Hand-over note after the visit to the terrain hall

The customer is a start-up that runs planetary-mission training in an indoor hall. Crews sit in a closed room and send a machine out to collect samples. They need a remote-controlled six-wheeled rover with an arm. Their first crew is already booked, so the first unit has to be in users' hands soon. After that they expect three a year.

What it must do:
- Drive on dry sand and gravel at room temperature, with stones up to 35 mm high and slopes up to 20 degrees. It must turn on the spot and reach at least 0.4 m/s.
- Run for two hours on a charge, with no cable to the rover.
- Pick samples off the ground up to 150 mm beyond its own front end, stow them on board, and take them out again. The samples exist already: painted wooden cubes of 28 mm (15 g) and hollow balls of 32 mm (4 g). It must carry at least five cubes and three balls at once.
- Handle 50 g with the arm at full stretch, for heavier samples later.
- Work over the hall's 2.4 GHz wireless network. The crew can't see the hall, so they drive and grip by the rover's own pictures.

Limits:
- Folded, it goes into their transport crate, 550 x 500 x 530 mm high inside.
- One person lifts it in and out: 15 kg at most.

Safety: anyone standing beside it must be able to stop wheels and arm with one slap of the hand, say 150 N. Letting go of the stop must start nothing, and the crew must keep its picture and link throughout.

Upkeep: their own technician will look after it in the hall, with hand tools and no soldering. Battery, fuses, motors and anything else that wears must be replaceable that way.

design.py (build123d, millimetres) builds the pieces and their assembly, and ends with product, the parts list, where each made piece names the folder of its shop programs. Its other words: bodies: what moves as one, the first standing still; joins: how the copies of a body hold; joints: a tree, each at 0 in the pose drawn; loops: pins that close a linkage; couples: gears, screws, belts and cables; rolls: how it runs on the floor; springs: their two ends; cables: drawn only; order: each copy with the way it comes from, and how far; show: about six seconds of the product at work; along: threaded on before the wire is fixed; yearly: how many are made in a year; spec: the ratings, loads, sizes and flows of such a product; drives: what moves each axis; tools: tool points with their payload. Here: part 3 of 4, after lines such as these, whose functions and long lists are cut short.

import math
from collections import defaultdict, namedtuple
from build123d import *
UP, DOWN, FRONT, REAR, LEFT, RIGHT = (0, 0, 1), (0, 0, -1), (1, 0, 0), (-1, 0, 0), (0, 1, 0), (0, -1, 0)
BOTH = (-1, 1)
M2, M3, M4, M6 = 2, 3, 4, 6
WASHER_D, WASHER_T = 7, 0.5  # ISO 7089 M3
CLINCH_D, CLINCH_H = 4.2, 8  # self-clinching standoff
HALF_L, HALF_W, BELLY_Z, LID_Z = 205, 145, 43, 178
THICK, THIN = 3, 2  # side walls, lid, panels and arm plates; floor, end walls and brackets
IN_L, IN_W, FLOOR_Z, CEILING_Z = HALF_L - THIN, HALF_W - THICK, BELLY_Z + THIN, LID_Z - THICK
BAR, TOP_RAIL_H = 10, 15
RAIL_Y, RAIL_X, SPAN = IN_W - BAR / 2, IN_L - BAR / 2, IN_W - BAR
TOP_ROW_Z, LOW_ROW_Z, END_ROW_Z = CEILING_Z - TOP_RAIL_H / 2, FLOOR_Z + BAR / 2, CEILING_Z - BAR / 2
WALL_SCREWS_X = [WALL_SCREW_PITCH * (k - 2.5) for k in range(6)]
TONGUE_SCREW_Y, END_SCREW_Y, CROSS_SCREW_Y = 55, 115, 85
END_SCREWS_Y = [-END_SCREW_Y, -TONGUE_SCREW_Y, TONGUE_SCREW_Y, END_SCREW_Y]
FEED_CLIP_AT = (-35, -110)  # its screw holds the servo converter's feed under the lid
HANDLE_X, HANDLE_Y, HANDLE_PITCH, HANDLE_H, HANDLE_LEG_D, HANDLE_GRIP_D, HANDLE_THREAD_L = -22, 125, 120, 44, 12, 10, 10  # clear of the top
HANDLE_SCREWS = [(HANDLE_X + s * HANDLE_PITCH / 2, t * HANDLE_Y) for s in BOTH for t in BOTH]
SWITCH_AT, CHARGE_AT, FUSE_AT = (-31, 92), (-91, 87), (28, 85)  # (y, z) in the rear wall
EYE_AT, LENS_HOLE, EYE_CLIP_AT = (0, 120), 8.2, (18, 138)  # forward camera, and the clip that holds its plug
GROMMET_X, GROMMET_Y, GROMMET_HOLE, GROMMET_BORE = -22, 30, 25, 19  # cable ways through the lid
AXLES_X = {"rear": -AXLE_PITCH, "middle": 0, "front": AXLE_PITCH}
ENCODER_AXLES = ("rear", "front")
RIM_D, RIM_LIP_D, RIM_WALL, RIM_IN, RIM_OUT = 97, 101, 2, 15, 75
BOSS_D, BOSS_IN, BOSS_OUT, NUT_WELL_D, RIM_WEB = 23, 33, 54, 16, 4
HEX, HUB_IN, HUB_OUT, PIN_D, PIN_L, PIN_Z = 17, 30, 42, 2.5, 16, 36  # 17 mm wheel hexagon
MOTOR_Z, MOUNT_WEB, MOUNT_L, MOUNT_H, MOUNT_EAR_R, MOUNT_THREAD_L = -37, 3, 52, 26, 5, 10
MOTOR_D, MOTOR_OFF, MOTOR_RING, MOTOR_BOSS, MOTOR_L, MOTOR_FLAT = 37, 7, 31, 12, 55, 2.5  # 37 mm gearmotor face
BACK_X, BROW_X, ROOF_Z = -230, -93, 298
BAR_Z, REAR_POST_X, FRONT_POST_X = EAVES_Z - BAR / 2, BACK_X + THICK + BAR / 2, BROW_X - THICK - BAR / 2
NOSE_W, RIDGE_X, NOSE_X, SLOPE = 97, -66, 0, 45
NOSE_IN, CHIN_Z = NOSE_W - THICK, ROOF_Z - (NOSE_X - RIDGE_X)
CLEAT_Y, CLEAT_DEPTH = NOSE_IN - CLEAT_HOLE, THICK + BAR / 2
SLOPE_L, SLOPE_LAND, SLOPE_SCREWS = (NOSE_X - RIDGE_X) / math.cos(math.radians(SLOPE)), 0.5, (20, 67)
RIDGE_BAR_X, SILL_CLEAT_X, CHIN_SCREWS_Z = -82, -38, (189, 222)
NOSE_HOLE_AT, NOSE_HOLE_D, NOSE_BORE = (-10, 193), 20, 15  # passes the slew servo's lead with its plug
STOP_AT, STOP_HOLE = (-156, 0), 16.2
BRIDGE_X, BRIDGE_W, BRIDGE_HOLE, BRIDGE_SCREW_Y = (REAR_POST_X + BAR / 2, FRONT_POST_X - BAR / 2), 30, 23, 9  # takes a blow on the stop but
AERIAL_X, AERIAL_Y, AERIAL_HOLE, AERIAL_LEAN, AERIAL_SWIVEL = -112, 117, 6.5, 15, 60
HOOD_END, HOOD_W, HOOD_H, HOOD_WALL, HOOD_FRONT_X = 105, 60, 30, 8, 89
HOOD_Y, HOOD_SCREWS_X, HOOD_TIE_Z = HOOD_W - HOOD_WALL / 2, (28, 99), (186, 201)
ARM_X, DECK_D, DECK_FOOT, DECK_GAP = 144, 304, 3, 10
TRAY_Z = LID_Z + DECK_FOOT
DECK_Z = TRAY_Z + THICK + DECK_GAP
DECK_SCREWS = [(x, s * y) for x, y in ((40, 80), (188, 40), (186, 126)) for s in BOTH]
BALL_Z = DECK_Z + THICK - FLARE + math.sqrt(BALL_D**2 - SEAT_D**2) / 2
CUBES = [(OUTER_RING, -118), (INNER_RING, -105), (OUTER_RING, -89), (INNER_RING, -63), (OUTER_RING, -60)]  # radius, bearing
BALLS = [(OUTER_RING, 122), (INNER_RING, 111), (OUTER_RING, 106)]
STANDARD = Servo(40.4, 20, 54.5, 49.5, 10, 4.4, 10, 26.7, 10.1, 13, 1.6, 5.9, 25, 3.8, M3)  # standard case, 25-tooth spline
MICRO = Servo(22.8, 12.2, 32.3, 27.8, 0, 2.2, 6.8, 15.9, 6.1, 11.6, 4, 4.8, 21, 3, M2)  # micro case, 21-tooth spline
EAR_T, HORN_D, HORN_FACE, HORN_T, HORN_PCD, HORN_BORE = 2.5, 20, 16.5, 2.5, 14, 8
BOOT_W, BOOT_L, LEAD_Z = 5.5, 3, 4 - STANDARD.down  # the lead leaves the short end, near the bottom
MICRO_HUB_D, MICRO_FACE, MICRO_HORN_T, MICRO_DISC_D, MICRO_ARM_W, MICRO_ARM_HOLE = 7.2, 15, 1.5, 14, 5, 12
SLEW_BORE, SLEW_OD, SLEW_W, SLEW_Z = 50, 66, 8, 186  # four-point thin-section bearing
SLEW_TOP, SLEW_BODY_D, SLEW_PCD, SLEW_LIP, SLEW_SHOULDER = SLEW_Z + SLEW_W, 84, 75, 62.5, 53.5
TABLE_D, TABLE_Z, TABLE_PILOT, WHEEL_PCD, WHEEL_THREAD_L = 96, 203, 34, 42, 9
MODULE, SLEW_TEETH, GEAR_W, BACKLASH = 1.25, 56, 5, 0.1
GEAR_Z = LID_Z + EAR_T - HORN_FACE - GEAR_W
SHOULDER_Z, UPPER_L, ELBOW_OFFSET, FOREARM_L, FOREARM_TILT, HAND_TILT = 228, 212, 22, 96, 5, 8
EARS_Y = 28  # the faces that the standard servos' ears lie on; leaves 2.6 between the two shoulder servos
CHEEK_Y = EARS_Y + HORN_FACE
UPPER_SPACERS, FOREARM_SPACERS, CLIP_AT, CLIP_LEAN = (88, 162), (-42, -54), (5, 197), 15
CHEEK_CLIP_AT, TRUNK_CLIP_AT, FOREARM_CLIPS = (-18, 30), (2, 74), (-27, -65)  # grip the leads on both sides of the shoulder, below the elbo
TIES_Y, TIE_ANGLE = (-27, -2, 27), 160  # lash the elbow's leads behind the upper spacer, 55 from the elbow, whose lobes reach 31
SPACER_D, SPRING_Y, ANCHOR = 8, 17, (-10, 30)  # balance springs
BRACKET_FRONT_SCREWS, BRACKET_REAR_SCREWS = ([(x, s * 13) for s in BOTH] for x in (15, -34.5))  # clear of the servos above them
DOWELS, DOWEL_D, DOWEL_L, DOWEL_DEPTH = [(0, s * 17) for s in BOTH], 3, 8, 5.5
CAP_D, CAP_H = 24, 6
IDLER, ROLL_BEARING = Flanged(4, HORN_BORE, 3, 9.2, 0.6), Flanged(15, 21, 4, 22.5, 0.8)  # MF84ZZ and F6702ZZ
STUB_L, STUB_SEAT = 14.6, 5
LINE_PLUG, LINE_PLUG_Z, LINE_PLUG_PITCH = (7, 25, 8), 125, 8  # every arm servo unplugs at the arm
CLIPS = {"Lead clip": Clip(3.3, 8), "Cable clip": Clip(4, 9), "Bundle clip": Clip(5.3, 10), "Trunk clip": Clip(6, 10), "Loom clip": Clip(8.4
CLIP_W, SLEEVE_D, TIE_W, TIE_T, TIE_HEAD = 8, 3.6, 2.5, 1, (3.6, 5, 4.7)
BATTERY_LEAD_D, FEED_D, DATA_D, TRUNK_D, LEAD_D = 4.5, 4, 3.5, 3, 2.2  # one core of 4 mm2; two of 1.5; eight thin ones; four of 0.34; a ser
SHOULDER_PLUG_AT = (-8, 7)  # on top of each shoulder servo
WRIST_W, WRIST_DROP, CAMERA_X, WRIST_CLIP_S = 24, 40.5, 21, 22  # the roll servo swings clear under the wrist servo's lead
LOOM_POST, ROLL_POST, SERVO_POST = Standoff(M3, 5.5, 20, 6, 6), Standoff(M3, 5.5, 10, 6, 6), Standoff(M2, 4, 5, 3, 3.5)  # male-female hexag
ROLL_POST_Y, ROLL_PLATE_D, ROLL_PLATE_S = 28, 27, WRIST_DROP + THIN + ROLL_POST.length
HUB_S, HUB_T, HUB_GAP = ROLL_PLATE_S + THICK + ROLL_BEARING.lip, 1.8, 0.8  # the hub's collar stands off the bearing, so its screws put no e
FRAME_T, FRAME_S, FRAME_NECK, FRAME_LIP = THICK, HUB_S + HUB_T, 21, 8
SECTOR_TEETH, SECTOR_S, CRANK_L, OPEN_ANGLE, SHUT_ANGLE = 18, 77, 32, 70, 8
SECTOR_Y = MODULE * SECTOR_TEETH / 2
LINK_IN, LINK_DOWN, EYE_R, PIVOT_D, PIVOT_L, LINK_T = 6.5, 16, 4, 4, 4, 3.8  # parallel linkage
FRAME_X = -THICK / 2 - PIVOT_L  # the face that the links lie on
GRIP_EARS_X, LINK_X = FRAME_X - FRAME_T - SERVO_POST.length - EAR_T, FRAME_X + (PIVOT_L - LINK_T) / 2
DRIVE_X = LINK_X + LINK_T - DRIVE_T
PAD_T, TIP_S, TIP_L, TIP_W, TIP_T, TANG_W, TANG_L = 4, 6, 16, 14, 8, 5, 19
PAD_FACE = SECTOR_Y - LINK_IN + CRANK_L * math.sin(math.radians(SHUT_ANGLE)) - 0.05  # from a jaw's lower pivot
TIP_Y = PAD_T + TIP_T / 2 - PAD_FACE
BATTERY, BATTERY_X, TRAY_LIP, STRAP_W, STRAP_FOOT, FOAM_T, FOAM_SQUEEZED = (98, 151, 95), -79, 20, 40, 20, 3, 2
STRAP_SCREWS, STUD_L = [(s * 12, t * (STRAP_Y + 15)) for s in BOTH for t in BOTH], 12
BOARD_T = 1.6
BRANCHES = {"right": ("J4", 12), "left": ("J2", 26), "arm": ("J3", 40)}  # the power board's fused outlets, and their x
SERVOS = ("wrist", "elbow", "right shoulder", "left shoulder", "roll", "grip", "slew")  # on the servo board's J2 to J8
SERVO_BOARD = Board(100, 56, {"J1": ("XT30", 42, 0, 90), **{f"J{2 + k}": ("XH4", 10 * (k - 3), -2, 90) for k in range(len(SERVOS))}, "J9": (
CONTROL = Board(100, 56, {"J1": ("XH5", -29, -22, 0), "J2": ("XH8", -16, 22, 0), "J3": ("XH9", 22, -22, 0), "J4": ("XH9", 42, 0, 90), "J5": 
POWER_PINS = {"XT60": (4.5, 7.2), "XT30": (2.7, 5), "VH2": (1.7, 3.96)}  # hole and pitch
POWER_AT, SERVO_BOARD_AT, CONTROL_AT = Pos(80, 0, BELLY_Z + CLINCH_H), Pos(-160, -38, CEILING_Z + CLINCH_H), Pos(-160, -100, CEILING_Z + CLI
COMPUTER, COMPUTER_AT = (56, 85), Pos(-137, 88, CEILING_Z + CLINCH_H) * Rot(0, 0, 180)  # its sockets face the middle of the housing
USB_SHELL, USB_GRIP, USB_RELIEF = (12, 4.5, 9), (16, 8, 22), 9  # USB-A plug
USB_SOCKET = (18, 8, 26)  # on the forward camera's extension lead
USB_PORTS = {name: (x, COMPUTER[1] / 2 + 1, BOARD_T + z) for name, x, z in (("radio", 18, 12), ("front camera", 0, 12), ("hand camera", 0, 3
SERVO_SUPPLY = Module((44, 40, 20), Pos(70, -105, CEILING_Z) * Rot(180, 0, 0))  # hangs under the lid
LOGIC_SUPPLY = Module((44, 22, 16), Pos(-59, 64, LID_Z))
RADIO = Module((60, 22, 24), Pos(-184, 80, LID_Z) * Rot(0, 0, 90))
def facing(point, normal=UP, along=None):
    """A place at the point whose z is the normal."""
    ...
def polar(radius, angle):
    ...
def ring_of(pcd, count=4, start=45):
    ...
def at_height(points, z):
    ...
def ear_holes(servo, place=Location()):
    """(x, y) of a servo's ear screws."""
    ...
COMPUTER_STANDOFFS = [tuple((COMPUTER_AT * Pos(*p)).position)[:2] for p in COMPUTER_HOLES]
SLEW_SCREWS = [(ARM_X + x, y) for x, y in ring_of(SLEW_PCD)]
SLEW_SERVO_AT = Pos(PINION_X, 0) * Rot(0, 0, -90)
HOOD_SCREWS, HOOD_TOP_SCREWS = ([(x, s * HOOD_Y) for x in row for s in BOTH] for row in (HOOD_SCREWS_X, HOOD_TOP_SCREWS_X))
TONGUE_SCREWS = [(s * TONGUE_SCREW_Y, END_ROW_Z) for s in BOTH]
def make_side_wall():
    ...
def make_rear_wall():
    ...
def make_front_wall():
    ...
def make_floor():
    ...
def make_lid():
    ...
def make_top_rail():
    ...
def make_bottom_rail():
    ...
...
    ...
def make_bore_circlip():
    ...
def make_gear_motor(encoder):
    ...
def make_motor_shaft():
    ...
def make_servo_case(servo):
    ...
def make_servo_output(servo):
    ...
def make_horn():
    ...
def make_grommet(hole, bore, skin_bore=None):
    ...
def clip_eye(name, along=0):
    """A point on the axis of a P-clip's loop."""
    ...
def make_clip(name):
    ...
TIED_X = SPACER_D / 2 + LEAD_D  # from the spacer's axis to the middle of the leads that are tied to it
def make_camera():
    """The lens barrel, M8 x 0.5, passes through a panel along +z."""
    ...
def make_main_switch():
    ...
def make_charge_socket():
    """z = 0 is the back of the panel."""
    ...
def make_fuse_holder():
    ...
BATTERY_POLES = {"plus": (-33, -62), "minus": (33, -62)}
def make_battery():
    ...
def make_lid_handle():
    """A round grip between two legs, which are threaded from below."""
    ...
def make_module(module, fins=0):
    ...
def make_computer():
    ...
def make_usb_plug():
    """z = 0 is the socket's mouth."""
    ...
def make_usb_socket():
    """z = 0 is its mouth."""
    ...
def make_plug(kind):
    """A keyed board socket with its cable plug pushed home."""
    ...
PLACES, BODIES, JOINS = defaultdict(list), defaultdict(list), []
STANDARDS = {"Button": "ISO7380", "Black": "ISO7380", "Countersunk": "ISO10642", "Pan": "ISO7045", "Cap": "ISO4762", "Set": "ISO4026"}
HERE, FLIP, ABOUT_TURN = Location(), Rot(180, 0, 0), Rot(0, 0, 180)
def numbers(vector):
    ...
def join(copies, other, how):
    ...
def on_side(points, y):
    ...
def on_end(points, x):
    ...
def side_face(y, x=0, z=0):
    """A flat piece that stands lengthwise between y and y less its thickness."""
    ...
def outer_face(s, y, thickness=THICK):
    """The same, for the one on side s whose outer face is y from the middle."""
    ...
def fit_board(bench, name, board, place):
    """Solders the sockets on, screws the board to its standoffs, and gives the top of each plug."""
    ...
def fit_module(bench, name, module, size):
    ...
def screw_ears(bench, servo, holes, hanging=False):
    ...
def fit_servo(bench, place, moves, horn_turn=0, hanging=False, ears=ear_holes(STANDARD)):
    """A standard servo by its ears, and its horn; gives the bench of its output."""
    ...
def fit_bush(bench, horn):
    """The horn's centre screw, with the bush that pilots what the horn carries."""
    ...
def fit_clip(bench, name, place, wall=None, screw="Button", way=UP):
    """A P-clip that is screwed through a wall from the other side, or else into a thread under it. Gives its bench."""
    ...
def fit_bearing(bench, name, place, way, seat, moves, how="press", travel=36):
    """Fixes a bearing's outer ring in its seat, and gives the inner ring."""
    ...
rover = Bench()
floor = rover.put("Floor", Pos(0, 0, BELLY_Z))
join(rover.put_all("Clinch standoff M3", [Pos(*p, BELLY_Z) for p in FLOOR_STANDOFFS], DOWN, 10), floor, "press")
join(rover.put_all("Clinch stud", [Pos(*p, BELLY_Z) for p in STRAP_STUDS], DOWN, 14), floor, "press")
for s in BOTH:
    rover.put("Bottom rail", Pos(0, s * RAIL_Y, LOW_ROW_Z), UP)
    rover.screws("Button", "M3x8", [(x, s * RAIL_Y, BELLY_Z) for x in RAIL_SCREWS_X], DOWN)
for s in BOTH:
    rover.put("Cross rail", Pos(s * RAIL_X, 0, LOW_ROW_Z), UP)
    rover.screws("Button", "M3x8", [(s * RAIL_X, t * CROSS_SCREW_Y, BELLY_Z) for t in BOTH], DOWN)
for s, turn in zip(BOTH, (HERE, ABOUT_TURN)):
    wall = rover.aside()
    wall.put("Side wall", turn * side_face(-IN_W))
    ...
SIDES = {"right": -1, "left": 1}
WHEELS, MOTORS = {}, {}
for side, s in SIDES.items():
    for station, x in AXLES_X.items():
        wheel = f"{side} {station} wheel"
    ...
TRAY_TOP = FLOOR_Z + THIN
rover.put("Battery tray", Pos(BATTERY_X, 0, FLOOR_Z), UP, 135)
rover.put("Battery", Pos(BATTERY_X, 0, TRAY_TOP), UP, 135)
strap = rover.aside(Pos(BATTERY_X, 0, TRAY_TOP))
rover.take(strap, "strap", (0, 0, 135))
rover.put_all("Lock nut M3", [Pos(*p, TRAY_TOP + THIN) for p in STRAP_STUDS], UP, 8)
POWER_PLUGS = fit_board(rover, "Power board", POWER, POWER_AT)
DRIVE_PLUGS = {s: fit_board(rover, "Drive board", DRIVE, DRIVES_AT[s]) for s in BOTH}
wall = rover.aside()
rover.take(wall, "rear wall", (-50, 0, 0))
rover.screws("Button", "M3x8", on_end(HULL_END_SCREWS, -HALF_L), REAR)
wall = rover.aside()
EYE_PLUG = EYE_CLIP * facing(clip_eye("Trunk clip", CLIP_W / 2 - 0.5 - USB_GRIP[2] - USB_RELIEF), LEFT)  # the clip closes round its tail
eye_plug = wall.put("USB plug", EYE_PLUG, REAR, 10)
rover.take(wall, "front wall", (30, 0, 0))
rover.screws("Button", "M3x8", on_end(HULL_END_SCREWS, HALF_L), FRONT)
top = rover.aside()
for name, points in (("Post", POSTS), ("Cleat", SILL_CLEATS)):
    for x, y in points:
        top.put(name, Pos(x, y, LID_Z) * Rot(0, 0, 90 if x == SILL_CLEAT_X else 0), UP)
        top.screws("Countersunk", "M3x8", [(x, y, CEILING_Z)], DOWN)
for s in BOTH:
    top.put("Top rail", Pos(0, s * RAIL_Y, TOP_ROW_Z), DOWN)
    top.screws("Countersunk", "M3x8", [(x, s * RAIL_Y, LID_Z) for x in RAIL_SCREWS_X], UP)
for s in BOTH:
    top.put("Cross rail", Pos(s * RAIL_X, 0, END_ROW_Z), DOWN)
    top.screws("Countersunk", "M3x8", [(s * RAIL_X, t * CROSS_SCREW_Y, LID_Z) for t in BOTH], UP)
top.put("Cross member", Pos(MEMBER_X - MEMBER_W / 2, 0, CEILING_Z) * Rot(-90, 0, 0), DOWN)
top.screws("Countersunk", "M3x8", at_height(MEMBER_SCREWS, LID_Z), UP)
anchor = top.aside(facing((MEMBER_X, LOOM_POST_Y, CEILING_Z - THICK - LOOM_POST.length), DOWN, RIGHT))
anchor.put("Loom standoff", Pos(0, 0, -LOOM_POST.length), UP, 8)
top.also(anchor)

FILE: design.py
fit_module(top, "Servo converter", SERVO_SUPPLY, "M3x5")
feed_clip = fit_clip(top, "Lead clip", facing((*FEED_CLIP_AT, CEILING_Z), DOWN, REAR), THICK, "Countersunk")

deck = top.aside()
tray = deck.put("Deck tray", Pos(ARM_X, 0, TRAY_Z))
join(deck.put_all("Deck pillar", [Pos(*p, LID_Z) for p in DECK_SCREWS], UP, 10), tray, "press")
deck_plate = deck.put("Deck plate", Pos(ARM_X, 0, DECK_Z), UP)
deck.screws("Button", "M3x8", at_height(DECK_SCREWS, DECK_Z + THICK), UP)
top.take(deck, "deck", (0, 0, 30))
top.screws("Button", "M3x10", at_height(DECK_SCREWS, CEILING_Z), DOWN)

slew = top.aside(Pos(ARM_X, 0, 0))
slew_ring = fit_bearing(slew, "Slew bearing", Pos(0, 0, SLEW_Z), UP, slew.put("Slew housing"), "turret")
clamp_ring = slew.put("Clamp ring", Pos(0, 0, SLEW_TOP), UP)
slew.screws("Button", "M3x8", at_height(ring_of(SLEW_PCD), SLEW_TOP + THIN), UP)
join(slew.put("Slew felt", Pos(0, 0, SLEW_TOP + THIN), UP, 6), clamp_ring, "glue")
turntable = slew.put("Turntable", HERE, UP, body="turret")
join(slew_ring, turntable, "press")
join(slew.put_all("Dowel", [Pos(*p, TABLE_Z + THICK - DOWEL_L) for p in DOWELS], UP, 8, "turret"), turntable, "press")
top.take(slew, "slew bearing", (0, 0, 50))
top.screws("Button", "M3x8", at_height(SLEW_SCREWS, CEILING_Z), DOWN)
top.put("Slew wheel", Pos(ARM_X, 0, 0), DOWN, body="turret")
top.screws("Cap", "M3x35", [(ARM_X + x, y, GEAR_Z) for x, y in ring_of(WHEEL_PCD, start=0)], DOWN, "turret")
# With the pinion on, the servo is shifted in its window until the teeth have their backlash; its second pair of screws locks it there
SLEW_SERVO = Pos(0, 0, LID_Z + EAR_T) * SLEW_SERVO_AT * FLIP
pinion = fit_servo(top, SLEW_SERVO, "slew pinion", horn_turn=180 / SLEW_TEETH, hanging=True, ears=ear_holes(STANDARD)[::3])
fit_bush(top, pinion)
pinion.put("Slew pinion", Pos(0, 0, HORN_FACE), UP, 12)
pinion.screws("Button", "M3x8", at_height(ring_of(HORN_PCD), HORN_FACE + GEAR_W), UP)
top.also(pinion)
screw_ears(top, SLEW_SERVO, ear_holes(STANDARD)[1:3], hanging=True)

# ---------------------------------------------------------------- arm

turret = top.aside(Pos(ARM_X, 0, SHOULDER_Z), "turret")
bracket = turret.aside(Pos(0, 0, -SHOULDER_H))
bracket_copy = bracket.put("Shoulder bracket")
join(bracket.put("Loom grommet", Pos(0, 0, THICK), UP, 8), bracket_copy, "snap")
turret.take(bracket, "shoulder bracket", (0, 0, 20))
turret.screws("Button", "M3x8", at_height(BRACKET_FRONT_SCREWS, THICK - SHOULDER_H), UP)
turret.put_all("Washer M3", [Pos(*p, THICK - SHOULDER_H) for p in BRACKET_REAR_SCREWS], UP, 5)
turret.screws("Button", "M3x8", at_height(BRACKET_REAR_SCREWS, THICK + WASHER_T - SHOULDER_H), UP)
SHOULDER_SERVOS = {s: fit_servo(turret, facing((0, s * EARS_Y, 0), (0, s, 0)), "upper arm") for s in BOTH}
for s, horn in SHOULDER_SERVOS.items():
    fit_bush(turret, horn)
    join(turret.put("Line plug", facing((SHOULDER_PLUG_AT[0], s * SHOULDER_PLUG_AT[1], STANDARD.width / 2), UP, LEFT), UP, 10), horn.pair[0], "glue")
turret.put("Short spacer", facing((ANCHOR[0], 0, ANCHOR[1]), LEFT), UP)
for s in BOTH:
    turret.screws("Button", "M3x8", on_side([ANCHOR], s * EARS_Y), (0, s, 0))
# The loom is laid through turntable and lid; each clip on the arm is screwed tight once its leads lie in it
TRUNK_CLIPS = {1: "Trunk clip", -1: "Bundle clip"}  # for three trunks, and for two
CHEEK_CLIPS = {s: fit_clip(turret, name, facing((CHEEK_CLIP_AT[0], s * EARS_Y, CHEEK_CLIP_AT[1]), (0, s, 0), UP)) for s, name in TRUNK_CLIPS.items()}

# Each plate goes on sideways over its horn's bush, the far one with the spacers on it
ARM_Y, ARM_LEADS = CHEEK_Y + THICK, {1: ("grip", "hand camera", "roll"), -1: ("elbow", "wrist")}
LINE_PLUGS_X = {name: LINE_PLUG_PITCH * (k - (len(names) - 1) / 2) for names in ARM_LEADS.values() for k, name in enumerate(names)}
upper_arm = turret.aside(HERE, "upper arm")

for s, names in ARM_LEADS.items():
    side = upper_arm.aside()
    plate = side.put("Upper arm plate", outer_face(s, ARM_Y))
    if s > 0:
        fit_bearing(side, "Idler bearing", facing((ELBOW[0], ARM_Y + IDLER.lip, ELBOW[1]), RIGHT), LEFT, plate, "forearm", "glue")
        for z in UPPER_SPACERS:
            upper_spacer = side.put("Upper arm spacer", facing((0, 0, z), LEFT), RIGHT)
            side.screws("Button", "M3x8", [(0, ARM_Y, z)], LEFT)
    join(side.put_all("Line plug", [facing((LINE_PLUGS_X[name], s * CHEEK_Y, LINE_PLUG_Z), (0, -s, 0)) for name in names], (0, -s, 0), 10), plate, "glue")
    turret.take(side, f"upper arm side {s + 2}", (0, 30 * s, 0))
    horn = SHOULDER_SERVOS[s]
    horn.put("Shoulder cap", Pos(0, 0, HORN_FACE + THICK), UP, 10)
    horn.screws("Countersunk", "M3x12", at_height(ring_of(HORN_PCD), HORN_FACE + THICK + CAP_H), UP)
    turret.also(horn)
turret.screws("Button", "M3x8", [(0, -ARM_Y, z) for z in UPPER_SPACERS], RIGHT, "upper arm")
SPRING_WAY = SPRING_LINE.normalized()
SPRING_FEET = [Vector(ANCHOR[0], s * SPRING_Y, ANCHOR[1]) + SPRING_WAY * SPACER_D / 2 for s in BOTH]
springs = turret.put_all("Balance spring", [facing(foot, SPRING_WAY) for foot in SPRING_FEET], REAR)
ARM_CLIPS = {s: fit_clip(upper_arm, name, facing((TRUNK_CLIP_AT[0], s * CHEEK_Y, TRUNK_CLIP_AT[1]), (0, -s, 0)), THICK, "Black") for s, name in TRUNK_CLIPS.items()}
turret.also(upper_arm)

forearm = turret.aside(Pos(ELBOW[0], 0, ELBOW[1]) * Rot(0, -FOREARM_TILT, 0), "forearm")
forearm.put("Forearm servo plate", outer_face(-1, EARS_Y))
for z in FOREARM_SPACERS:
    forearm.put("Short spacer", facing((0, 0, z), LEFT), LEFT)
    forearm.screws("Button", "M3x8", [(0, -EARS_Y, z)], RIGHT)
elbow_horn = fit_servo(forearm, side_face(-EARS_Y) * ELBOW_SERVO_AT, "upper arm", horn_turn=-FOREARM_TILT)
wrist_horn = fit_servo(forearm, side_face(-EARS_Y) * WRIST_SERVO_AT, "wrist", horn_turn=HAND_TILT - FOREARM_TILT)
idler = forearm.aside()
idler.put("Forearm idler plate", outer_face(1, EARS_Y))
for z in (0, -FOREARM_L):
    idler.put("Idler stub", facing((0, EARS_Y, z), LEFT), LEFT, 6)
    idler.put("Washer M3", facing((0, EARS_Y - THICK, z), RIGHT), RIGHT, 5)
    idler.screws("Button", "M3x8", [(0, EARS_Y - THICK - WASHER_T, z)], RIGHT)
forearm.take(idler, "idler plate", (0, 20, 0))
forearm.screws("Button", "M3x8", [(0, EARS_Y, z) for z in FOREARM_SPACERS], LEFT)

wrist = forearm.aside(Pos(0, 0, -FOREARM_L) * Rot(0, FOREARM_TILT - HAND_TILT, 0), "wrist")
gripper = wrist.aside(HERE, "gripper")
wrist_bracket = wrist.put("Wrist bracket")
fit_bearing(wrist, "Idler bearing", facing((0, CHEEK_Y + THIN + IDLER.lip, 0), RIGHT), LEFT, wrist_bracket, "forearm", "glue")
wrist_clip = fit_clip(wrist, "Lead clip", facing((0, -CHEEK_Y, -WRIST_CLIP_S), LEFT, UP), THIN)
join(wrist_clip.put("Lead sleeve", facing(clip_eye("Lead clip", -CLIP_W / 2), LEFT), LEFT, 10), wrist_clip.piece, "clamp")
wrist.also(wrist_clip)
ROLL_SERVO = Pos(0, 0, EAR_T - WRIST_DROP) * ROLL_SERVO_AT * FLIP
roll_servo = [wrist.copy("Micro servo case", ROLL_SERVO), gripper.copy("Micro servo output", ROLL_SERVO)]
wrist.step(roll_servo, UP, 55)
wrist.screws("Pan", "M2x5", at_height(ear_holes(MICRO, ROLL_SERVO_AT), EAR_T - WRIST_DROP), UP)
wrist.put("Camera", facing((CAMERA_X, 0, -WRIST_DROP), DOWN), UP, 12)
wrist.put("Lens nut", facing((CAMERA_X, 0, -WRIST_DROP - THIN), DOWN, LEFT), DOWN, 10)
wrist.put("Micro disc horn", ROLL_SERVO, DOWN, 6, "gripper")
wrist.screws("Pan", "M2x5", [(0, 0, EAR_T - WRIST_DROP - MICRO_FACE)], DOWN, "gripper")
roll = wrist.aside()
roll_ring = fit_bearing(roll, "Roll bearing", Pos(0, 0, -HUB_S), DOWN, roll.put("Roll plate", Pos(0, 0, -ROLL_PLATE_S - THICK)), "gripper")
roll.put_all("Roll standoff", [Pos(0, s * ROLL_POST_Y, -ROLL_PLATE_S) for s in BOTH], UP, 8)
wrist.take(roll, "roll bearing", (0, 0, -10))
wrist.screws("Button", "M3x6", [(0, s * ROLL_POST_Y, -WRIST_DROP) for s in BOTH], UP)
# The hub slides through the bearing onto the horn, and its compound cures after the frame's screws are tight
join(roll_ring, wrist.put("Roll hub", Pos(0, 0, -HUB_S) * ROLL_SERVO_AT * FLIP, DOWN, 10, "gripper"), "glue")

gripper.put("Gripper frame", HERE, DOWN, 10)
gripper.screws("Pan", "M2x10", at_height(HUB_SCREWS, -FRAME_S - FRAME_T), DOWN)
gripper.put_all("Servo standoff", [facing(p, REAR) for p in on_end(ear_holes(MICRO, GRIP_SERVO_AT), FRAME_X - FRAME_T)], REAR, 5)
CRANK_ANGLES, CRANK = {s: s * OPEN_ANGLE - 90 for s in BOTH}, polar(CRANK_L, OPEN_ANGLE - 90)
GRIP_SERVO = facing((GRIP_EARS_X, 0, 0), FRONT) * GRIP_SERVO_AT
grip_servo = [gripper.copy("Micro servo case", GRIP_SERVO), gripper.copy("Micro servo output", GRIP_SERVO * Rot(0, 0, CRANK_ANGLES[-1]), "right sector")]
gripper.step(grip_servo, REAR, 20)
gripper.screws("Pan", "M2x5", on_end(ear_holes(MICRO, GRIP_SERVO_AT), GRIP_EARS_X), REAR)
PIVOTS = {}  # (y, z) of the sector's, the link's and the jaw's two pivots
for side, s in SIDES.items():
    sector, link = (s * SECTOR_Y, -SECTOR_S), (s * (SECTOR_Y - LINK_IN), -SECTOR_S - LINK_DOWN)
    PIVOTS[side] = (sector, link, *[(y + s * CRANK[0], z + CRANK[1]) for y, z in (sector, link)])
    if s < 0:
        crank = gripper.aside(GRIP_SERVO * Rot(0, 0, CRANK_ANGLES[s]), "right sector")
        crank.put("Drive sector", Pos(0, 0, DRIVE_X - GRIP_EARS_X))
        crank.put("Micro arm horn", HERE, UP, 6)
        crank.screws("Countersunk", "M2x4", [(MICRO_ARM_HOLE, 0, DRIVE_X - GRIP_EARS_X)], DOWN)
        gripper.take(crank, "drive sector", (10, 0, 0))
        gripper.screws("Pan", "M2x5", on_end([sector], GRIP_EARS_X + MICRO_FACE), FRONT, "right sector")
    else:
        gripper.put("Idle sector", facing((LINK_X, *sector), FRONT) * Rot(0, 0, CRANK_ANGLES[s]), FRONT, 10, "left sector")
        gripper.put("Pivot screw", facing((FRAME_X, *sector), FRONT), FRONT, 10)
    gripper.put("Jaw link", facing((LINK_X, *link), FRONT) * Rot(0, 0, CRANK_ANGLES[s]), FRONT, 10, f"{side} link")
    gripper.put("Pivot screw", facing((FRAME_X, *link), FRONT), FRONT, 10)
for side, s in SIDES.items():
    jaw = gripper.aside(Pos(0, *PIVOTS[side][3]) * Rot(0, 0, 90 * s), f"{side} jaw")
    jaw_copy = jaw.put("Jaw", side_face(THICK / 2))
    tip = jaw.put("Fingertip", Pos(TIP_Y, 0, -TIP_S), DOWN, 16)
    join(tip, jaw_copy, "glue")
    join(jaw.put("Jaw pad", facing((-PAD_FACE, 0, -TIP_S - TIP_L / 2), FRONT), REAR, 5), tip, "glue")
    gripper.take(jaw, f"{side} jaw", (15, 0, 0))
    gripper.put_all("Pivot screw", [facing(p, REAR) for p in on_end(PIVOTS[side][2:], -THICK / 2)], REAR, 10, f"{side} jaw")
wrist.also(gripper)


def close_hinge(bench, horn, z, cheek, size, pin_name):
    """The bush and the idler's pin find the two cheeks; then the horn's screws go in."""
    fit_bush(bench, horn)
    pin = forearm.aside()
    pin.put(pin_name, facing((0, EARS_Y + STUB_L, z), LEFT), LEFT, 14)
    bench.also(pin)
    horn.screws("Button", size, at_height(ring_of(HORN_PCD), HORN_FACE + cheek), UP)
    bench.also(horn)


FORK_SHIFT = 1  # a fork passes clear of both its faces, and is then shifted onto the horn
forearm.take(wrist, "hand", (0, -FORK_SHIFT, 0), (0, 0, -40))
close_hinge(forearm, wrist_horn, -FOREARM_L, THIN, "M3x5", "Short idler pin")
ELBOW_CLIP, WRIST_CLIP = (fit_clip(forearm, name, facing((0, EARS_Y - THICK, z), RIGHT, REAR), THICK) for name, z in zip(("Bundle clip", "Cable clip"), FOREARM_CLIPS))
turret.take(forearm, "forearm", (0, FORK_SHIFT, 0), (70, 0, 0))
close_hinge(turret, elbow_horn, 0, THICK, "M3x6", "Idler pin")
KNEE_CLIPS = {s: fit_clip(upper_arm, "Cable clip", facing((CLIP_AT[0], s * CHEEK_Y, CLIP_AT[1]), (0, -s, 0), UP) * Rot(0, 0, -s * CLIP_LEAN), THICK) for s in BOTH}
ties = [upper_arm.copy("Cable tie", side_face(y, 0, UPPER_SPACERS[1]) * Rot(0, 0, TIE_ANGLE)) for y in TIES_Y]
upper_arm.steps.append({"put": ties, "in_place": "tied"})
join(ties, upper_spacer, "tie")
turret.also(upper_arm)
top.also(turret)
anchor.put("Loom clip", HERE, UP, 12)
anchor.screws("Button", "M3x6", [(0, 0, THIN)], UP)
top.also(anchor)

# ---------------------------------------------------------------- housing, nose and hood; the roof goes on when every lead is plugged

SERVO_PLUGS = fit_board(top, "Servo board", SERVO_BOARD, SERVO_BOARD_AT)
CONTROL_PLUGS = fit_board(top, "Controller board", CONTROL, CONTROL_AT)
computer = top.put("Computer", COMPUTER_AT, UP, 120)
top.screws("Pan", "M2.5x6", at_height(COMPUTER_STANDOFFS, COMPUTER_AT.position.Z + BOARD_T), UP)
USB_PLUGS = {name: COMPUTER_AT * facing(port, LEFT) for name, port in USB_PORTS.items() if name != "spare"}
join(top.put_all("USB plug", USB_PLUGS.values(), RIGHT, 12), computer, "press")
fit_module(top, "Logic converter", LOGIC_SUPPLY, "M3x6")
fit_module(top, "Radio", RADIO, "M3x6")

for s in BOTH:
    top.put("Side panel", outer_face(s, HALF_W), (0, s, 0))
    top.screws("Pan", "M3x8", on_side(PANEL_SIDE_SCREWS, s * HALF_W), (0, s, 0))
    top.put("Side bar", Pos(REAR_POST_X, s * RAIL_Y, BAR_Z), UP)
    top.screws("Pan", "M3x8", on_side(PANEL_BAR_SCREWS, s * HALF_W), (0, s, 0))
frame = top.aside(Pos(0, 0, BAR_Z))
frame.put("Roof bridge", Pos(*STOP_AT))
for name, x, way in (("Front bar", FRONT_POST_X, FRONT), ("Rear bar", REAR_POST_X, REAR)):
    frame.put(name, Pos(x, 0), way)
    frame.screws("Countersunk", "M3x16", [(x + way[0] * BAR / 2, s * BRIDGE_SCREW_Y, 0) for s in BOTH], way)
top.take(frame, "roof frame", (0, 0, 30))
for s in BOTH:
    top.screws("Pan", "M3x8", [(FRONT_POST_X, s * HALF_W, BAR_Z)], (0, s, 0))
top.put("Rear panel", facing((BACK_X, 0, 0), FRONT), REAR)
top.screws("Pan", "M3x8", on_end(PANEL_REAR_SCREWS, BACK_X), REAR)
top.put("Front panel", facing((BROW_X - THICK, 0, 0), FRONT), UP, 125)
top.screws("Pan", "M3x8", on_end(PANEL_FRONT_SCREWS, BROW_X), FRONT)

nose = top.aside()
join(nose.put("Nose front", facing((NOSE_X - THICK, 0, 0), FRONT)), nose.put("Nose grommet", facing((NOSE_X, *NOSE_HOLE_AT), FRONT), REAR, 8), "snap")
for s in BOTH:
    cheek = nose.aside()
    cheek.put("Nose side", outer_face(s, NOSE_W))
    for (x, z), along in NOSE_CLEATS:
        cheek.put("Cleat", facing((x, s * NOSE_IN, z), (0, -s, 0), along), (0, -s, 0))
        cheek.screws("Pan", "M3x8", [(x, s * NOSE_W, z)], (0, s, 0))
    nose.take(cheek, f"nose cheek {s + 2}", (0, 30 * s, 0))
    nose.screws("Pan", "M3x8", [(NOSE_X, s * CLEAT_Y, z) for z in CHIN_SCREWS_Z], FRONT)
nose.put("Ridge bar", Pos(RIDGE_BAR_X, 0, BAR_Z), UP)
for s in BOTH:
    nose.screws("Pan", "M3x8", on_side([NOSE_RIDGE_SCREW], s * NOSE_W), (0, s, 0))
nose.put("Nose slope", facing((RIDGE_X, 0, ROOF_Z), (-1, 0, -1), (1, 0, -1)), (1, 0, 1))
nose.screws("Pan", "M3x8", [p for s in BOTH for p in on_side([on_slope(d, 0) for d in SLOPE_SCREWS], s * CLEAT_Y)], (1, 0, 1))
top.take(nose, "nose", (0, 0, 125))
for s in BOTH:
    top.screws("Pan", "M3x8", on_side([NOSE_SILL_SCREW], s * NOSE_W), (0, s, 0))

hood = top.aside(Pos(0, 0, LID_Z))
hood.put("Hood front", Pos(HOOD_FRONT_X, 0, 0))
for s in BOTH:
    hood.put("Hood side", Pos(0, s * HOOD_Y, 0), (0, s, 0))
    hood.screws("Pan", "M3x14", [(HOOD_FRONT_X, s * HOOD_W, z - LID_Z) for z in HOOD_TIE_Z], (0, s, 0))
hood.put("Hood top", Pos(0, 0, HOOD_H), UP)
hood.screws("Pan", "M3x8", at_height(HOOD_TOP_SCREWS, HOOD_H + THICK), UP)
top.take(hood, "hood", (0, 0, 40))
top.screws("Button", "M3x8", at_height(HOOD_SCREWS, CEILING_Z), DOWN)
for s in BOTH:
    top.put("Lid handle", Pos(HANDLE_X, s * HANDLE_Y, LID_Z), UP, 50)
top.screws("Button", "M4x10", at_height(HANDLE_SCREWS, CEILING_Z), DOWN)

roof = top.aside(Pos(0, 0, ROOF_Z))
roof.put("Roof", Pos(0, 0, -THICK))
roof.put("Stop button", Pos(*STOP_AT), UP, 40)
roof.put("Stop button nut", Pos(*STOP_AT, -THICK) * FLIP, DOWN, 40)
AERIALS = [Pos(AERIAL_X, s * AERIAL_Y) * Rot(0, 0, 90 - s * (90 + AERIAL_SWIVEL)) for s in BOTH]
roof.put_all("Aerial socket", AERIALS, UP, 15)
roof.put_all("Aerial nut", [place * Pos(0, 0, -THICK) * Rot(180, 0, 30) for place in AERIALS], DOWN, 12)
roof.put_all("Aerial", AERIALS, UP, 10)
top.take(roof, "roof", (0, 0, 40))
top.screws("Pan", "M3x8", at_height(ROOF_SCREWS, ROOF_Z), UP)

# Held a hand's breadth above the hull, the top has its seven leads plugged in there; its rails then go down between the walls
join(rover.put("USB socket", EYE_PLUG, LEFT, 12), eye_plug, "press")
rover.take(top, "top", (0, 0, 40))
for s in BOTH:
    rover.screws("Countersunk", "M3x8", [(x, s * HALF_W, TOP_ROW_Z) for x in WALL_SCREWS_X], (0, s, 0))
rover.screws("Button", "M3x8", [(HALF_L, y, END_ROW_Z) for y in END_SCREWS_Y], FRONT)
rover.screws("Button", "M3x8", [(-HALF_L, s * END_SCREW_Y, END_ROW_Z) for s in BOTH], REAR)
rover.screws("Pan", "M3x35", on_end(TONGUE_SCREWS, BACK_X), REAR)

# ---------------------------------------------------------------- wheels and samples

TYRES = {}
for wheel, drive in WHEELS.items():
    rim = drive.aside(HERE, wheel)
    rim_copy = rim.put("Rim")
    seat = Pos(0, 0, (RIM_IN + RIM_OUT) / 2) * (HERE if wheel.startswith("right") else Rot(0, 180, 0))
    TYRES[wheel] = rim.copy("Tyre", seat)
    rim.step([TYRES[wheel], rim.copy("Tyre insert", seat)], DOWN, 70)
    join(TYRES[wheel], rim_copy, "glue")
    drive.take(rim, wheel, (0, 0, 50))
    drive.put("Washer M6", Pos(0, 0, HUB_OUT + RIM_WEB), UP, 14, wheel)
    drive.put("Wheel nut", Pos(0, 0, HUB_OUT + RIM_WEB + 1.6), UP, 14, wheel)
    rover.also(drive)

samples = rover.aside(Pos(ARM_X, 0, 0))
for colour, place in zip(("Blue", "Red", "Yellow", "Yellow", "Yellow"), CUBES):
    join(samples.put(f"{colour} cube", Pos(0, 0, TRAY_Z + THICK) * nest(*place), UP, 20), tray, "rests")
for colour, place in zip(("Green", "Green", "Blue"), BALLS):
    join(samples.put(f"{colour} ball", Pos(*polar(*place), BALL_Z), UP, 20), deck_plate, "rests")
rover.also(samples)


def copies(name, piece):
    return [place * piece for place in PLACES[name]]


def bought_screw(name):
    kind, _, size = name.split()
    return f"{STANDARDS[kind]} {size}"


def screws(name):
    return copies(name, make_screw(bought_screw(name)))



CABLES = []


def bends(radius, *runs):
    """The way along the corner points of each run, (bench, point, ...), with its corners rounded: stops of (body, point, direction)."""
    stops = [(bench.body, Vector(bench.point(p))) for bench, *points in runs for p in points]
    legs = [b - a for (_, a), (_, b) in zip(stops, stops[1:])]
    room = [leg.length * (0.9 if k in (0, len(legs) - 1) else 0.48) for k, leg in enumerate(legs)]
    way = [(*stops[0], legs[0])]
    for k, ((body, corner), before, after) in enumerate(zip(stops[1:], legs, legs[1:])):
        reach = min(radius * max(math.tan(math.radians(before.get_angle(after)) / 2), 0.6), room[k], room[k + 1])
        way += [(body, corner - before.normalized() * reach, before), (body, corner + after.normalized() * reach, after)]
    return [*way, (*stops[-1], legs[-1])]


def lay(d, colour, way):
    CABLES.append({"d": d, "finish": f"{colour} rubber", "through": [[body, numbers(p), numbers(v.normalized())] for body, p, v in way]})


def cable(d, colour, *runs):
    lay(d, colour, bends(3.3 * d, *runs))


def stop(bench, point, direction):
    """A way of one stop, from which the lead curves freely to the next."""
    return [(bench.body, Vector(bench.point(point)), Vector(bench.way(direction)))]


def bundle(d, names, way, start=0):
    """Leads that lie together about a way, untwisted, the first at the angle start. Gives each one's own way."""
    ways, spread = {}, d / 2 / math.sin(math.pi / len(names))
    for k, name in enumerate(names):
        before, ways[name] = way[0][2], []
        aside = (before.cross(Vector(LEFT)).normalized() * spread).rotate(Axis((0, 0, 0), before), start + 360 * k / len(names))
        for body, point, after in way:
            if before.get_angle(after) > 0.1:
                aside = aside.rotate(Axis((0, 0, 0), before.cross(after)), before.get_angle(after))
            ways[name].append((body, point + aside, before := after))
    return ways


def through_clip(clip, *along):
    """A run on the axis of a P-clip's loop."""
    return clip, *[clip_eye(clip.name, distance) for distance in along]


def rise(point, z):
    """Straight up from a plug to the height z."""
    return [tuple(point), (point[0], point[1], z)]


def drop(z, point):
    return rise(point, z)[::-1]


def through_lid(s, at, start, end):
    """From one height to another through the grommet on side s, at a place in its bore."""
    return [(GROMMET_X + at[0], s * GROMMET_Y + at[1], z) for z in (start, end)]


def on_unit(place, *points):
    return [tuple((place * Pos(*p)).position) for p in points]


LOOP_X, LOOP_LOW, LOOP_HIGH = 186, 108, 136


def service_loop(plug, lane, low):
    """From a plug in the hull forward, and back along a lane under the lid: the slack on which the top is lifted."""
    return [*rise(plug, low), (LOOP_X - 55, lane, low), (LOOP_X - 30, lane, LOOP_LOW), (LOOP_X, lane, LOOP_LOW), (LOOP_X, lane, LOOP_HIGH), (25, lane, LOOP_HIGH)]


# battery, fuse, charge socket and main switch
PLUS_POLE, MINUS_POLE = [(BATTERY_X + x, y + 10, TRAY_TOP + BATTERY[2] + 3.5) for x, y in BATTERY_POLES.values()]
FUSE_TIP, FUSE_TAG = on_unit(facing((-HALF_L, *FUSE_AT), REAR), (0, 0, -46), (0, -6.8, -29))
PLUS_INLET, MINUS_INLET = on_unit(Pos(*POWER_PLUGS["J1"]), *[(0, s * POWER_PINS["XT60"][1] / 2, 0) for s in BOTH])
cable(BATTERY_LEAD_D, "red", (rover, PLUS_POLE, (PLUS_POLE[0], -15, 149), (-140, FUSE_TIP[1], 152), (-140, *FUSE_TIP[1:]), FUSE_TIP))
cable(BATTERY_LEAD_D, "red", (rover, *rise(FUSE_TAG, 124), (-140, -86, 124), (-15, -86, 124), *drop(124, PLUS_INLET)))
cable(BATTERY_LEAD_D, "black", (rover, MINUS_POLE, (MINUS_POLE[0], MINUS_INLET[1], 149), (-5, MINUS_INLET[1], 147), *drop(122, MINUS_INLET)))
cable(3.4, "black", (rover, (-IN_L + 12, *CHARGE_AT), (-179.5, CHARGE_AT[0], 91), (-183, CHARGE_AT[0], 133), (-145, 86, 133), (0, 86, 124), *drop(120, POWER_PLUGS["J8"])))
cable(3, "black", (rover, (-HALF_L + 25, *SWITCH_AT), (-165, *SWITCH_AT), (-165, SWITCH_AT[0], 114), (-145, 86, 114), (10, 86, 114), *drop(114, POWER_PLUGS["J5"])))
# stop button, computer, radio, aerials and the forward camera
cable(2.5, "black", (rover, *service_loop(POWER_PLUGS["J6"], 42, 109), *through_lid(1, (0, -5), LOOP_HIGH, 236), *drop(236, (STOP_AT[0], 3, ROOF_Z - 35))))
LOGIC_OUT, LOGIC_IN = on_unit(LOGIC_SUPPLY.at, *[(s * 15, 0, LOGIC_SUPPLY.size[2]) for s in BOTH])
cable(3, "red", (rover, *service_loop(POWER_PLUGS["J7"], 52, 109), *through_lid(1, (-2, 0), LOOP_HIGH, 212), *drop(212, LOGIC_IN)))
HEADER = on_unit(COMPUTER_AT, *[(-24.5, y, BOARD_T + 8.5) for y in (-30, -18)])
cable(3, "red", (rover, *rise(LOGIC_OUT, 210), (-104, 76, 210), *drop(210, HEADER[0])))
cable(3, "grey", (rover, *rise(CONTROL_PLUGS["J1"], 250), (-185, 20, 250), *drop(230, HEADER[1])))
USB_ENDS = {name: on_unit(place, *[(0, 0, USB_GRIP[2] + USB_RELIEF + more) for more in (0, 19 if name == "hand camera" else 13)]) for name, place in USB_PLUGS.items()}
RADIO_PORTS = on_unit(RADIO.at, *[(x, 0, RADIO.size[2]) for x in (-20, 0, 20)])
cable(DATA_D, "grey", (rover, USB_ENDS["radio"][0], *rise(USB_ENDS["radio"][1], 224), *drop(224, RADIO_PORTS[1])))
for s, port in zip(BOTH, RADIO_PORTS[::2]):
    cable(1.8, "black", (rover, *rise(port, 256), (-125, 20 + 60 * s, 256), *drop(256, (AERIAL_X, s * AERIAL_Y, ROOF_Z - 10))))
PLUG_TAIL, SOCKET_TAIL = (on_unit(EYE_PLUG, *[(0, 0, way * (body + USB_RELIEF + more)) for more in (0, 13)]) for way, body in ((1, USB_GRIP[2]), (-1, USB_SOCKET[2])))
cable(3, "black", (rover, (IN_L - 12, *EYE_AT), (177, *EYE_AT), (177, EYE_AT[0], PLUG_TAIL[1][2]), *PLUG_TAIL[::-1]))
cable(3, "black", (rover, *SOCKET_TAIL, (110, *SOCKET_TAIL[1][1:]), (110, 62, 122), (LOOP_X - 40, 62, LOOP_LOW), (LOOP_X, 62, LOOP_LOW), (LOOP_X, 62, LOOP_HIGH), (25, 62, LOOP_HIGH),
                   *through_lid(1, (-2, 5), LOOP_HIGH, 224), *drop(224, USB_ENDS["front camera"][1]), USB_ENDS["front camera"][0]))
# servo supply, the power board's signals, pulses and positions
CONVERTER_OUT, CONVERTER_IN = on_unit(SERVO_SUPPLY.at, *[(s * 14, 0, SERVO_SUPPLY.size[2]) for s in BOTH])
cable(FEED_D, "red", (rover, *service_loop(POWER_PLUGS[BRANCHES["arm"][0]], -72, 88)[:-1], (60, -72, LOOP_HIGH), (-27, -68, 149)), through_clip(feed_clip, 16, -17),
      (rover, (-6, -127, LOOP_HIGH), *drop(LOOP_HIGH, CONVERTER_IN)))
cable(FEED_D, "red", (rover, *rise(CONVERTER_OUT, LOOP_HIGH), *through_lid(-1, (-3, -6.5), LOOP_HIGH, 215), *drop(215, SERVO_PLUGS["J1"])))
cable(DATA_D, "grey", (rover, *service_loop(POWER_PLUGS["J9"], -44, 102), *through_lid(-1, (6.5, -3), LOOP_HIGH, 225), (-100, -64, 225), *drop(225, CONTROL_PLUGS["J2"])))
cable(DATA_D, "grey", (rover, *rise(CONTROL_PLUGS["J5"], 210), *drop(210, SERVO_PLUGS["J9"])))
cable(1.3, "grey", (rover, *rise(SERVO_PLUGS["J10"], 204), *drop(204, CONTROL_PLUGS["J6"])))  # flat

# drive boards, wheel motors and encoders
for (side, s), command, lane, at, high in zip(SIDES.items(), ("J3", "J4"), (-62, -53), ((2, -7), (-7, -2)), (220, 208)):
    plugs = DRIVE_PLUGS[s]
    cable(FEED_D, "red", (rover, *rise(POWER_PLUGS[BRANCHES[side][0]], 86), *drop(86, plugs["J1"])))
    cable(DATA_D, "grey", (rover, *service_loop(plugs["J2"], lane, 112 + 5 * s), *through_lid(-1, at, LOOP_HIGH, high), (-100, -74 - 4 * (1 - s), high), *drop(high, CONTROL_PLUGS[command])))
    sockets = sorted(("J3", "J4", "J5"), key=lambda reference: plugs[reference][0])
    pickups = dict(zip(ENCODER_AXLES, sorted(("J6", "J7"), key=lambda reference: plugs[reference][0])))
    for station, socket in zip(AXLES_X, sockets):
        motor = WHEELS[f"{side} {station} wheel"]
        leads = [(3, "red", socket, (10, MOTOR_OFF + 3, MOTOR_Z - MOTOR_L - 6.3), 106, 103)]
        leads += [(2.5, "grey", pickups[station], (-10, MOTOR_OFF + 3, MOTOR_Z - MOTOR_L - 7), 94, 108 if station == "rear" else 101)] if station in pickups else []
        for d, colour, reference, end, y, z in leads:
            past_battery = [(-135, s * y, z)] if station == "rear" else []
            cable(d, colour, (rover, *rise(plugs[reference], z), *past_battery, *drop(z, motor.point(end))))

SERVO_SOCKETS = {name: SERVO_PLUGS[f"J{2 + k}"] for k, name in enumerate(SERVOS)}
SLEW_LEAD = on_unit(SLEW_SERVO, *[(STANDARD.near + out, 0, LEAD_Z) for out in (BOOT_L, 18)])
cable(LEAD_D, "black", (rover, *SLEW_LEAD, (45, -28, 200), (20, *NOSE_HOLE_AT), (-50, *NOSE_HOLE_AT), (-105, -20, 206), *drop(206, SERVO_SOCKETS["slew"])))

# The loom: a trunk for each device on the arm, from its socket through the clip under the lid and up the turntable, where it twists, to its Line plug
STRANDS = {name: polar(TRUNK_D + 0.1, angle) if angle else (0, 0)
           for name, angle in (("hand camera", 30), ("right shoulder", -30), ("wrist", -90), ("left shoulder", None), ("roll", 90), ("elbow", -150), ("grip", 150))}
COLOURS = {"grip": "#b8544c", "roll": "#c8beb4", "hand camera": "#7c7470", "elbow": "#8c3c34", "wrist": "#c8beb4"}
LOOM_Z = -14.5  # between the grommet and the shoulder servos
TRUNK_BEND, LEAD_BEND = 11, 8.5  # of a bundle, so that its inner lead keeps three diameters
LINE_END, BOOT_Y, BOOT_END = LINE_PLUG[1] / 2, EARS_Y + LEAD_Z, STANDARD.near + BOOT_L


def loom(name, *corner):
    """As far as a corner under the shoulder servos."""
    (x, y), high = STRANDS[name], 212 + 4 * list(STRANDS).index(name)
    _, clip_y, clip_z = anchor.point(clip_eye("Loom clip"))
    if name in SERVO_SOCKETS:
        start = [*rise(SERVO_SOCKETS[name], high), (SERVO_SOCKETS[name][0] + 18, clip_y + y, high)]
    else:
        start = [USB_ENDS[name][0], *rise(USB_ENDS[name][1], high)]
    down = [(GROMMET_X - x, clip_y + y, z) for z in (high, clip_z - x)]
    return (rover, *start, *down, (40, clip_y + y, clip_z - x), (ARM_X + x, y, 138 - x)), (turret, (x, y, LOOM_Z + 0.8 * x), (*corner, LOOM_Z + 0.8 * x))


for s, name in zip(BOTH, ("right shoulder", "left shoulder")):
    x, y, z = SHOULDER_PLUG_AT[0], s * SHOULDER_PLUG_AT[1], (STANDARD.width + LINE_PLUG[2]) / 2
    cable(TRUNK_D, "white", *loom(name, -37, STRANDS[name][1] + s), (turret, (-37, y, z), (x - LINE_END, y, z)))
    cable(LEAD_D, "black", (turret, (x + LINE_END, y, z), (21, y, z), (21, s * BOOT_Y, 0), (BOOT_END, s * BOOT_Y, 0)))

# Shoulder: the trunks cross the springs' planes below and behind their anchor. Between the clips on cheek and arm plate they bow forward, outboard of the springs,
# 100 long for the 89 of a full stoop
TO_THE_ELBOW, ELBOW_LANE = {}, 12
for s, names in ARM_LEADS.items():
    lane = s * (CHEEK_Y - LINE_PLUG[2] / 2)
    trunks = bundle(TRUNK_D, names, bends(TRUNK_BEND, (turret, (-24, s * 7, LOOM_Z), (-38, s * 11, LOOM_Z), (-41, s * 14, 21)), through_clip(CHEEK_CLIPS[s], -10 * s, 5 * s))
                    + stop(turret, (21, s * 36, 20), (1, 0, 1)) + stop(upper_arm, (-4, lane, 61), (-1, 0, 1)) + bends(TRUNK_BEND, through_clip(ARM_CLIPS[s], -4 * s, 16 * s)))
    # The devices' leads arch through the clip in the knee and back down to the upper spacer, along which they cross the lobes' planes
    tied_x, tied_z = (a + b for a, b in zip((0, UPPER_SPACERS[1]), polar(TIED_X, TIE_ANGLE)))
    leads = bundle(LEAD_D, names, bends(LEAD_BEND, (upper_arm, (7.5, lane, 157), (7.5, lane, 168)), through_clip(KNEE_CLIPS[s], -10.5 * s, 17 * s),
                                        (upper_arm, (tied_x, lane, tied_z), (tied_x, ELBOW_LANE + s * LEAD_D, tied_z), (tied_x + 3.5, ELBOW_LANE + s * LEAD_D, tied_z + 9))))
    for name in names:
        x, y = STRANDS[name]
        plug = [stop(upper_arm, (LINE_PLUGS_X[name], lane, LINE_PLUG_Z + end * LINE_END), UP) for end in BOTH]
        lay(TRUNK_D, COLOURS[name], bends(3.3 * TRUNK_D, *loom(name, x - 11, y + s)) + trunks[name] + plug[0])
        TO_THE_ELBOW[name] = plug[1] + leads[name]

# Elbow: the five leads turn over together about its axis, between the servo's back and the idler plate, into the forearm's upper clip; their loop stays slack at every angle
OVER_THE_ELBOW = bundle(LEAD_D, ("grip", "hand camera", "wrist", "elbow", "roll"), stop(upper_arm, (3, ELBOW_LANE, 185), (0.4, 0, 1)) + stop(upper_arm, (12, ELBOW_LANE + 2, 211), (1, 0, 0.8))
                        + bends(LEAD_BEND, through_clip(ELBOW_CLIP, -7, 5)), start=-90)
TO_THE_WRIST = bundle(LEAD_D, ARM_LEADS[1], bends(LEAD_BEND, through_clip(WRIST_CLIP, -6, 4)) + stop(forearm, (0, 17, 9 - FOREARM_L), DOWN), start=-30)
BOOT_TURN, WRIST_BOOT = 3 * LEAD_D, -FOREARM_L - BOOT_END
ENDS = {
    "elbow": bends(BOOT_TURN, (forearm, (11.5, 11, -41), (14, -BOOT_Y, -41), (14, -BOOT_Y, BOOT_END + 8), (0, -BOOT_Y, BOOT_END + 8), (0, -BOOT_Y, BOOT_END))),
    "wrist": bends(BOOT_TURN, (forearm, (8, 16, -54), (0, 2 * BOOT_TURN - BOOT_Y, 10 - FOREARM_L), (0, 2 * BOOT_TURN - BOOT_Y, WRIST_BOOT)))
    + stop(forearm, (0, BOOT_TURN - BOOT_Y, WRIST_BOOT - BOOT_TURN), RIGHT) + stop(forearm, (0, -BOOT_Y, WRIST_BOOT), UP),
    # Wrist: the last three cross it at its axis, side by side
    "roll": TO_THE_WRIST["roll"] + bends(3.3 * LEAD_D, (wrist, (0, 19.5, -8), (0, 19.5, -25), (0, MICRO.near, -25))),
    "hand camera": TO_THE_WRIST["hand camera"] + bends(3.3 * LEAD_D, (wrist, (0, 13, -8), (0, 13, -16), (15, 13, -16), (CAMERA_X, 0, -17), (CAMERA_X, 0, 12 - WRIST_DROP))),
    "grip": TO_THE_WRIST["grip"] + bends(3.3 * LEAD_D, (wrist, (0, 16, -8), (0, 16, -16), (11, 16, -WRIST_CLIP_S - CLIPS["Lead clip"].reach)), through_clip(wrist_clip, 11, -20),
                                         (wrist, (-20, 8, -30), (-32, 7, -42)))
    + bends(3.3 * LEAD_D, (gripper, (-43, 3, -62), (-29, 8, -SECTOR_S), (-29, MICRO.near - SECTOR_Y, -SECTOR_S))),
}
for name, end in ENDS.items():
    lay(LEAD_D, COLOURS[name], TO_THE_ELBOW[name] + OVER_THE_ELBOW[name] + end)


if __name__ == "__main__":
    assembly = Compound(children=[
        *copies("Floor", make_floor()),  # Floor
        *copies("Clinch standoff M3", make_tube(CLINCH_D, M3, CLINCH_H)),  # Clinch standoff M3
        *copies("Clinch stud", make_tube(M3, 0, STUD_L)),  # Clinch stud
        *copies("Bottom rail", make_bottom_rail()),  # Bottom rail
        *copies("Cross rail", make_cross_rail()),  # Cross rail
        *copies("Side wall", make_side_wall()),  # Side wall
        *copies("Bearing housing", make_bearing_housing()),  # Bearing housing
        *copies("Axle bearing outer ring", make_axle_bearing(inner=False)),  # Axle bearing outer ring
        *copies("Axle bearing inner ring", make_axle_bearing(inner=True)),  # Axle bearing inner ring
        *copies("Bearing sleeve", make_bearing_sleeve()),  # Bearing sleeve
        *copies("Bore circlip", make_bore_circlip()),  # Bore circlip
        *copies("Felt ring", make_felt_ring()),  # Felt ring
        *copies("Axle", make_axle()),  # Axle
        *copies("Shaft circlip", make_shaft_circlip()),  # Shaft circlip
        *copies("Coupling", make_coupling()),  # Coupling
        *copies("Hexagon hub", make_hex_hub()),  # Hexagon hub
        *copies("Hub pin", make_tube(PIN_D, 0, PIN_L)),  # Hub pin
        *copies("Motor mount", make_motor_mount()),  # Motor mount
        *copies("Gearmotor", make_gear_motor(encoder=False)),  # Gearmotor
        *copies("Gearmotor shaft", make_motor_shaft()),  # Gearmotor shaft
        *copies("Encoder gearmotor", make_gear_motor(encoder=True)),  # Encoder gearmotor
        *copies("Encoder gearmotor shaft", make_motor_shaft()),  # Encoder gearmotor shaft
        *copies("Battery tray", make_battery_tray()),  # Battery tray
        *copies("Battery", make_battery()),  # Battery
        *copies("Battery strap", make_battery_strap()),  # Battery strap
        *copies("Battery pad", make_battery_pad()),  # Battery pad
        *copies("Lock nut M3", make_nut(M3, 5.5, 2.4, 1.6)),  # Lock nut M3
        *copies("Servo converter", make_module(SERVO_SUPPLY, fins=5)),  # Servo converter
        *copies("Power board", make_power_board()),  # Power board
        *copies("Plug XT60", make_plug("XT60")),  # Plug XT60
        *copies("Plug XT30", make_plug("XT30")),  # Plug XT30
        *copies("Plug XH2", make_plug("XH2")),  # Plug XH2
        *copies("Plug XH3", make_plug("XH3")),  # Plug XH3
        *copies("Plug VH2", make_plug("VH2")),  # Plug VH2
        *copies("Plug XH4", make_plug("XH4")),  # Plug XH4
        *copies("Drive board", make_drive_board()),  # Drive board
        *copies("Plug XH5", make_plug("XH5")),  # Plug XH5
        *copies("Plug XH8", make_plug("XH8")),  # Plug XH8
        *copies("Plug XH9", make_plug("XH9")),  # Plug XH9
        *copies("Corner block", make_corner_block()),  # Corner block
        *copies("Top rail", make_top_rail()),  # Top rail
        *copies("Rear wall", make_rear_wall()),  # Rear wall
        *copies("Main switch", make_main_switch()),  # Main switch
        *copies("Charge socket", make_charge_socket()),  # Charge socket
        *copies("Socket nut", make_nut(16, 19, 2.5)),  # Socket nut
        *copies("Fuse holder", make_fuse_holder()),  # Fuse holder
        *copies("Fuse holder nut", make_nut(15, 18, 2.5)),  # Fuse holder nut
        *copies("Front wall", make_front_wall()),  # Front wall
        *copies("Camera", make_camera()),  # Camera
        *copies("Lens nut", make_nut(8, 11, 2.5)),  # Lens nut
        *copies("Lid", make_lid()),  # Lid
        *copies("Clinch standoff M2.5", make_tube(CLINCH_D, 2.5, CLINCH_H)),  # Clinch standoff M2.5
        *copies("Lid grommet", make_grommet(GROMMET_HOLE, GROMMET_BORE)),  # Lid grommet
        *copies("Lid handle", make_lid_handle()),  # Lid handle
        *copies("Cross member", make_cross_member()),  # Cross member
        *copies("Loom standoff", make_standoff(LOOM_POST)),  # Loom standoff
        *copies("Loom clip", make_clip("Loom clip")),  # Loom clip
        *copies("Post", make_post()),  # Post
        *copies("Cleat", make_cleat()),  # Cleat
        *copies("Slew housing", make_slew_housing()),  # Slew housing
        *copies("Slew bearing outer ring", make_slew_ring(inner=False)),  # Slew bearing outer ring
        *copies("Slew bearing inner ring", make_slew_ring(inner=True)),  # Slew bearing inner ring
        *copies("Clamp ring", make_clamp_ring()),  # Clamp ring
        *copies("Slew felt", make_slew_felt()),  # Slew felt
        *copies("Turntable", make_turntable()),  # Turntable
        *copies("Dowel", make_tube(DOWEL_D, 0, DOWEL_L)),  # Dowel
        *copies("Slew wheel", make_slew_wheel()),  # Slew wheel
        *copies("Servo case", make_servo_case(STANDARD)),  # Servo case
        *copies("Servo output", make_servo_output(STANDARD)),  # Servo output
        *copies("Washer M3", make_tube(WASHER_D, 3.2, WASHER_T)),  # Washer M3
        *copies("Servo horn", make_horn()),  # Servo horn
        *copies("Horn bush", make_horn_bush()),  # Horn bush
        *copies("Slew pinion", make_slew_pinion()),  # Slew pinion
        *copies("Hood front", make_hood_front()),  # Hood front
        *copies("Hood side", make_hood_side()),  # Hood side
        *copies("Hood top", make_hood_top()),  # Hood top
        *copies("Servo board", make_servo_board()),  # Servo board
        *copies("Controller board", make_controller_board()),  # Controller board
        *copies("Computer", make_computer()),  # Computer
        *copies("USB plug", make_usb_plug()),  # USB plug
        *copies("USB socket", make_usb_socket()),  # USB socket
        *copies("Logic converter", make_module(LOGIC_SUPPLY)),  # Logic converter
        *copies("Radio", make_module(RADIO)),  # Radio
        *copies("Side panel", make_side_panel()),  # Side panel
        *copies("Side bar", make_side_bar()),  # Side bar
        *copies("Front bar", make_front_bar()),  # Front bar
        *copies("Roof bridge", make_roof_bridge()),  # Roof bridge
        *copies("Front panel", make_front_panel()),  # Front panel
        *copies("Rear bar", make_rear_bar()),  # Rear bar
        *copies("Tongue spacer", make_tongue_spacer()),  # Tongue spacer
        *copies("Rear panel", make_rear_panel()),  # Rear panel
        *copies("Nose front", make_nose_front()),  # Nose front
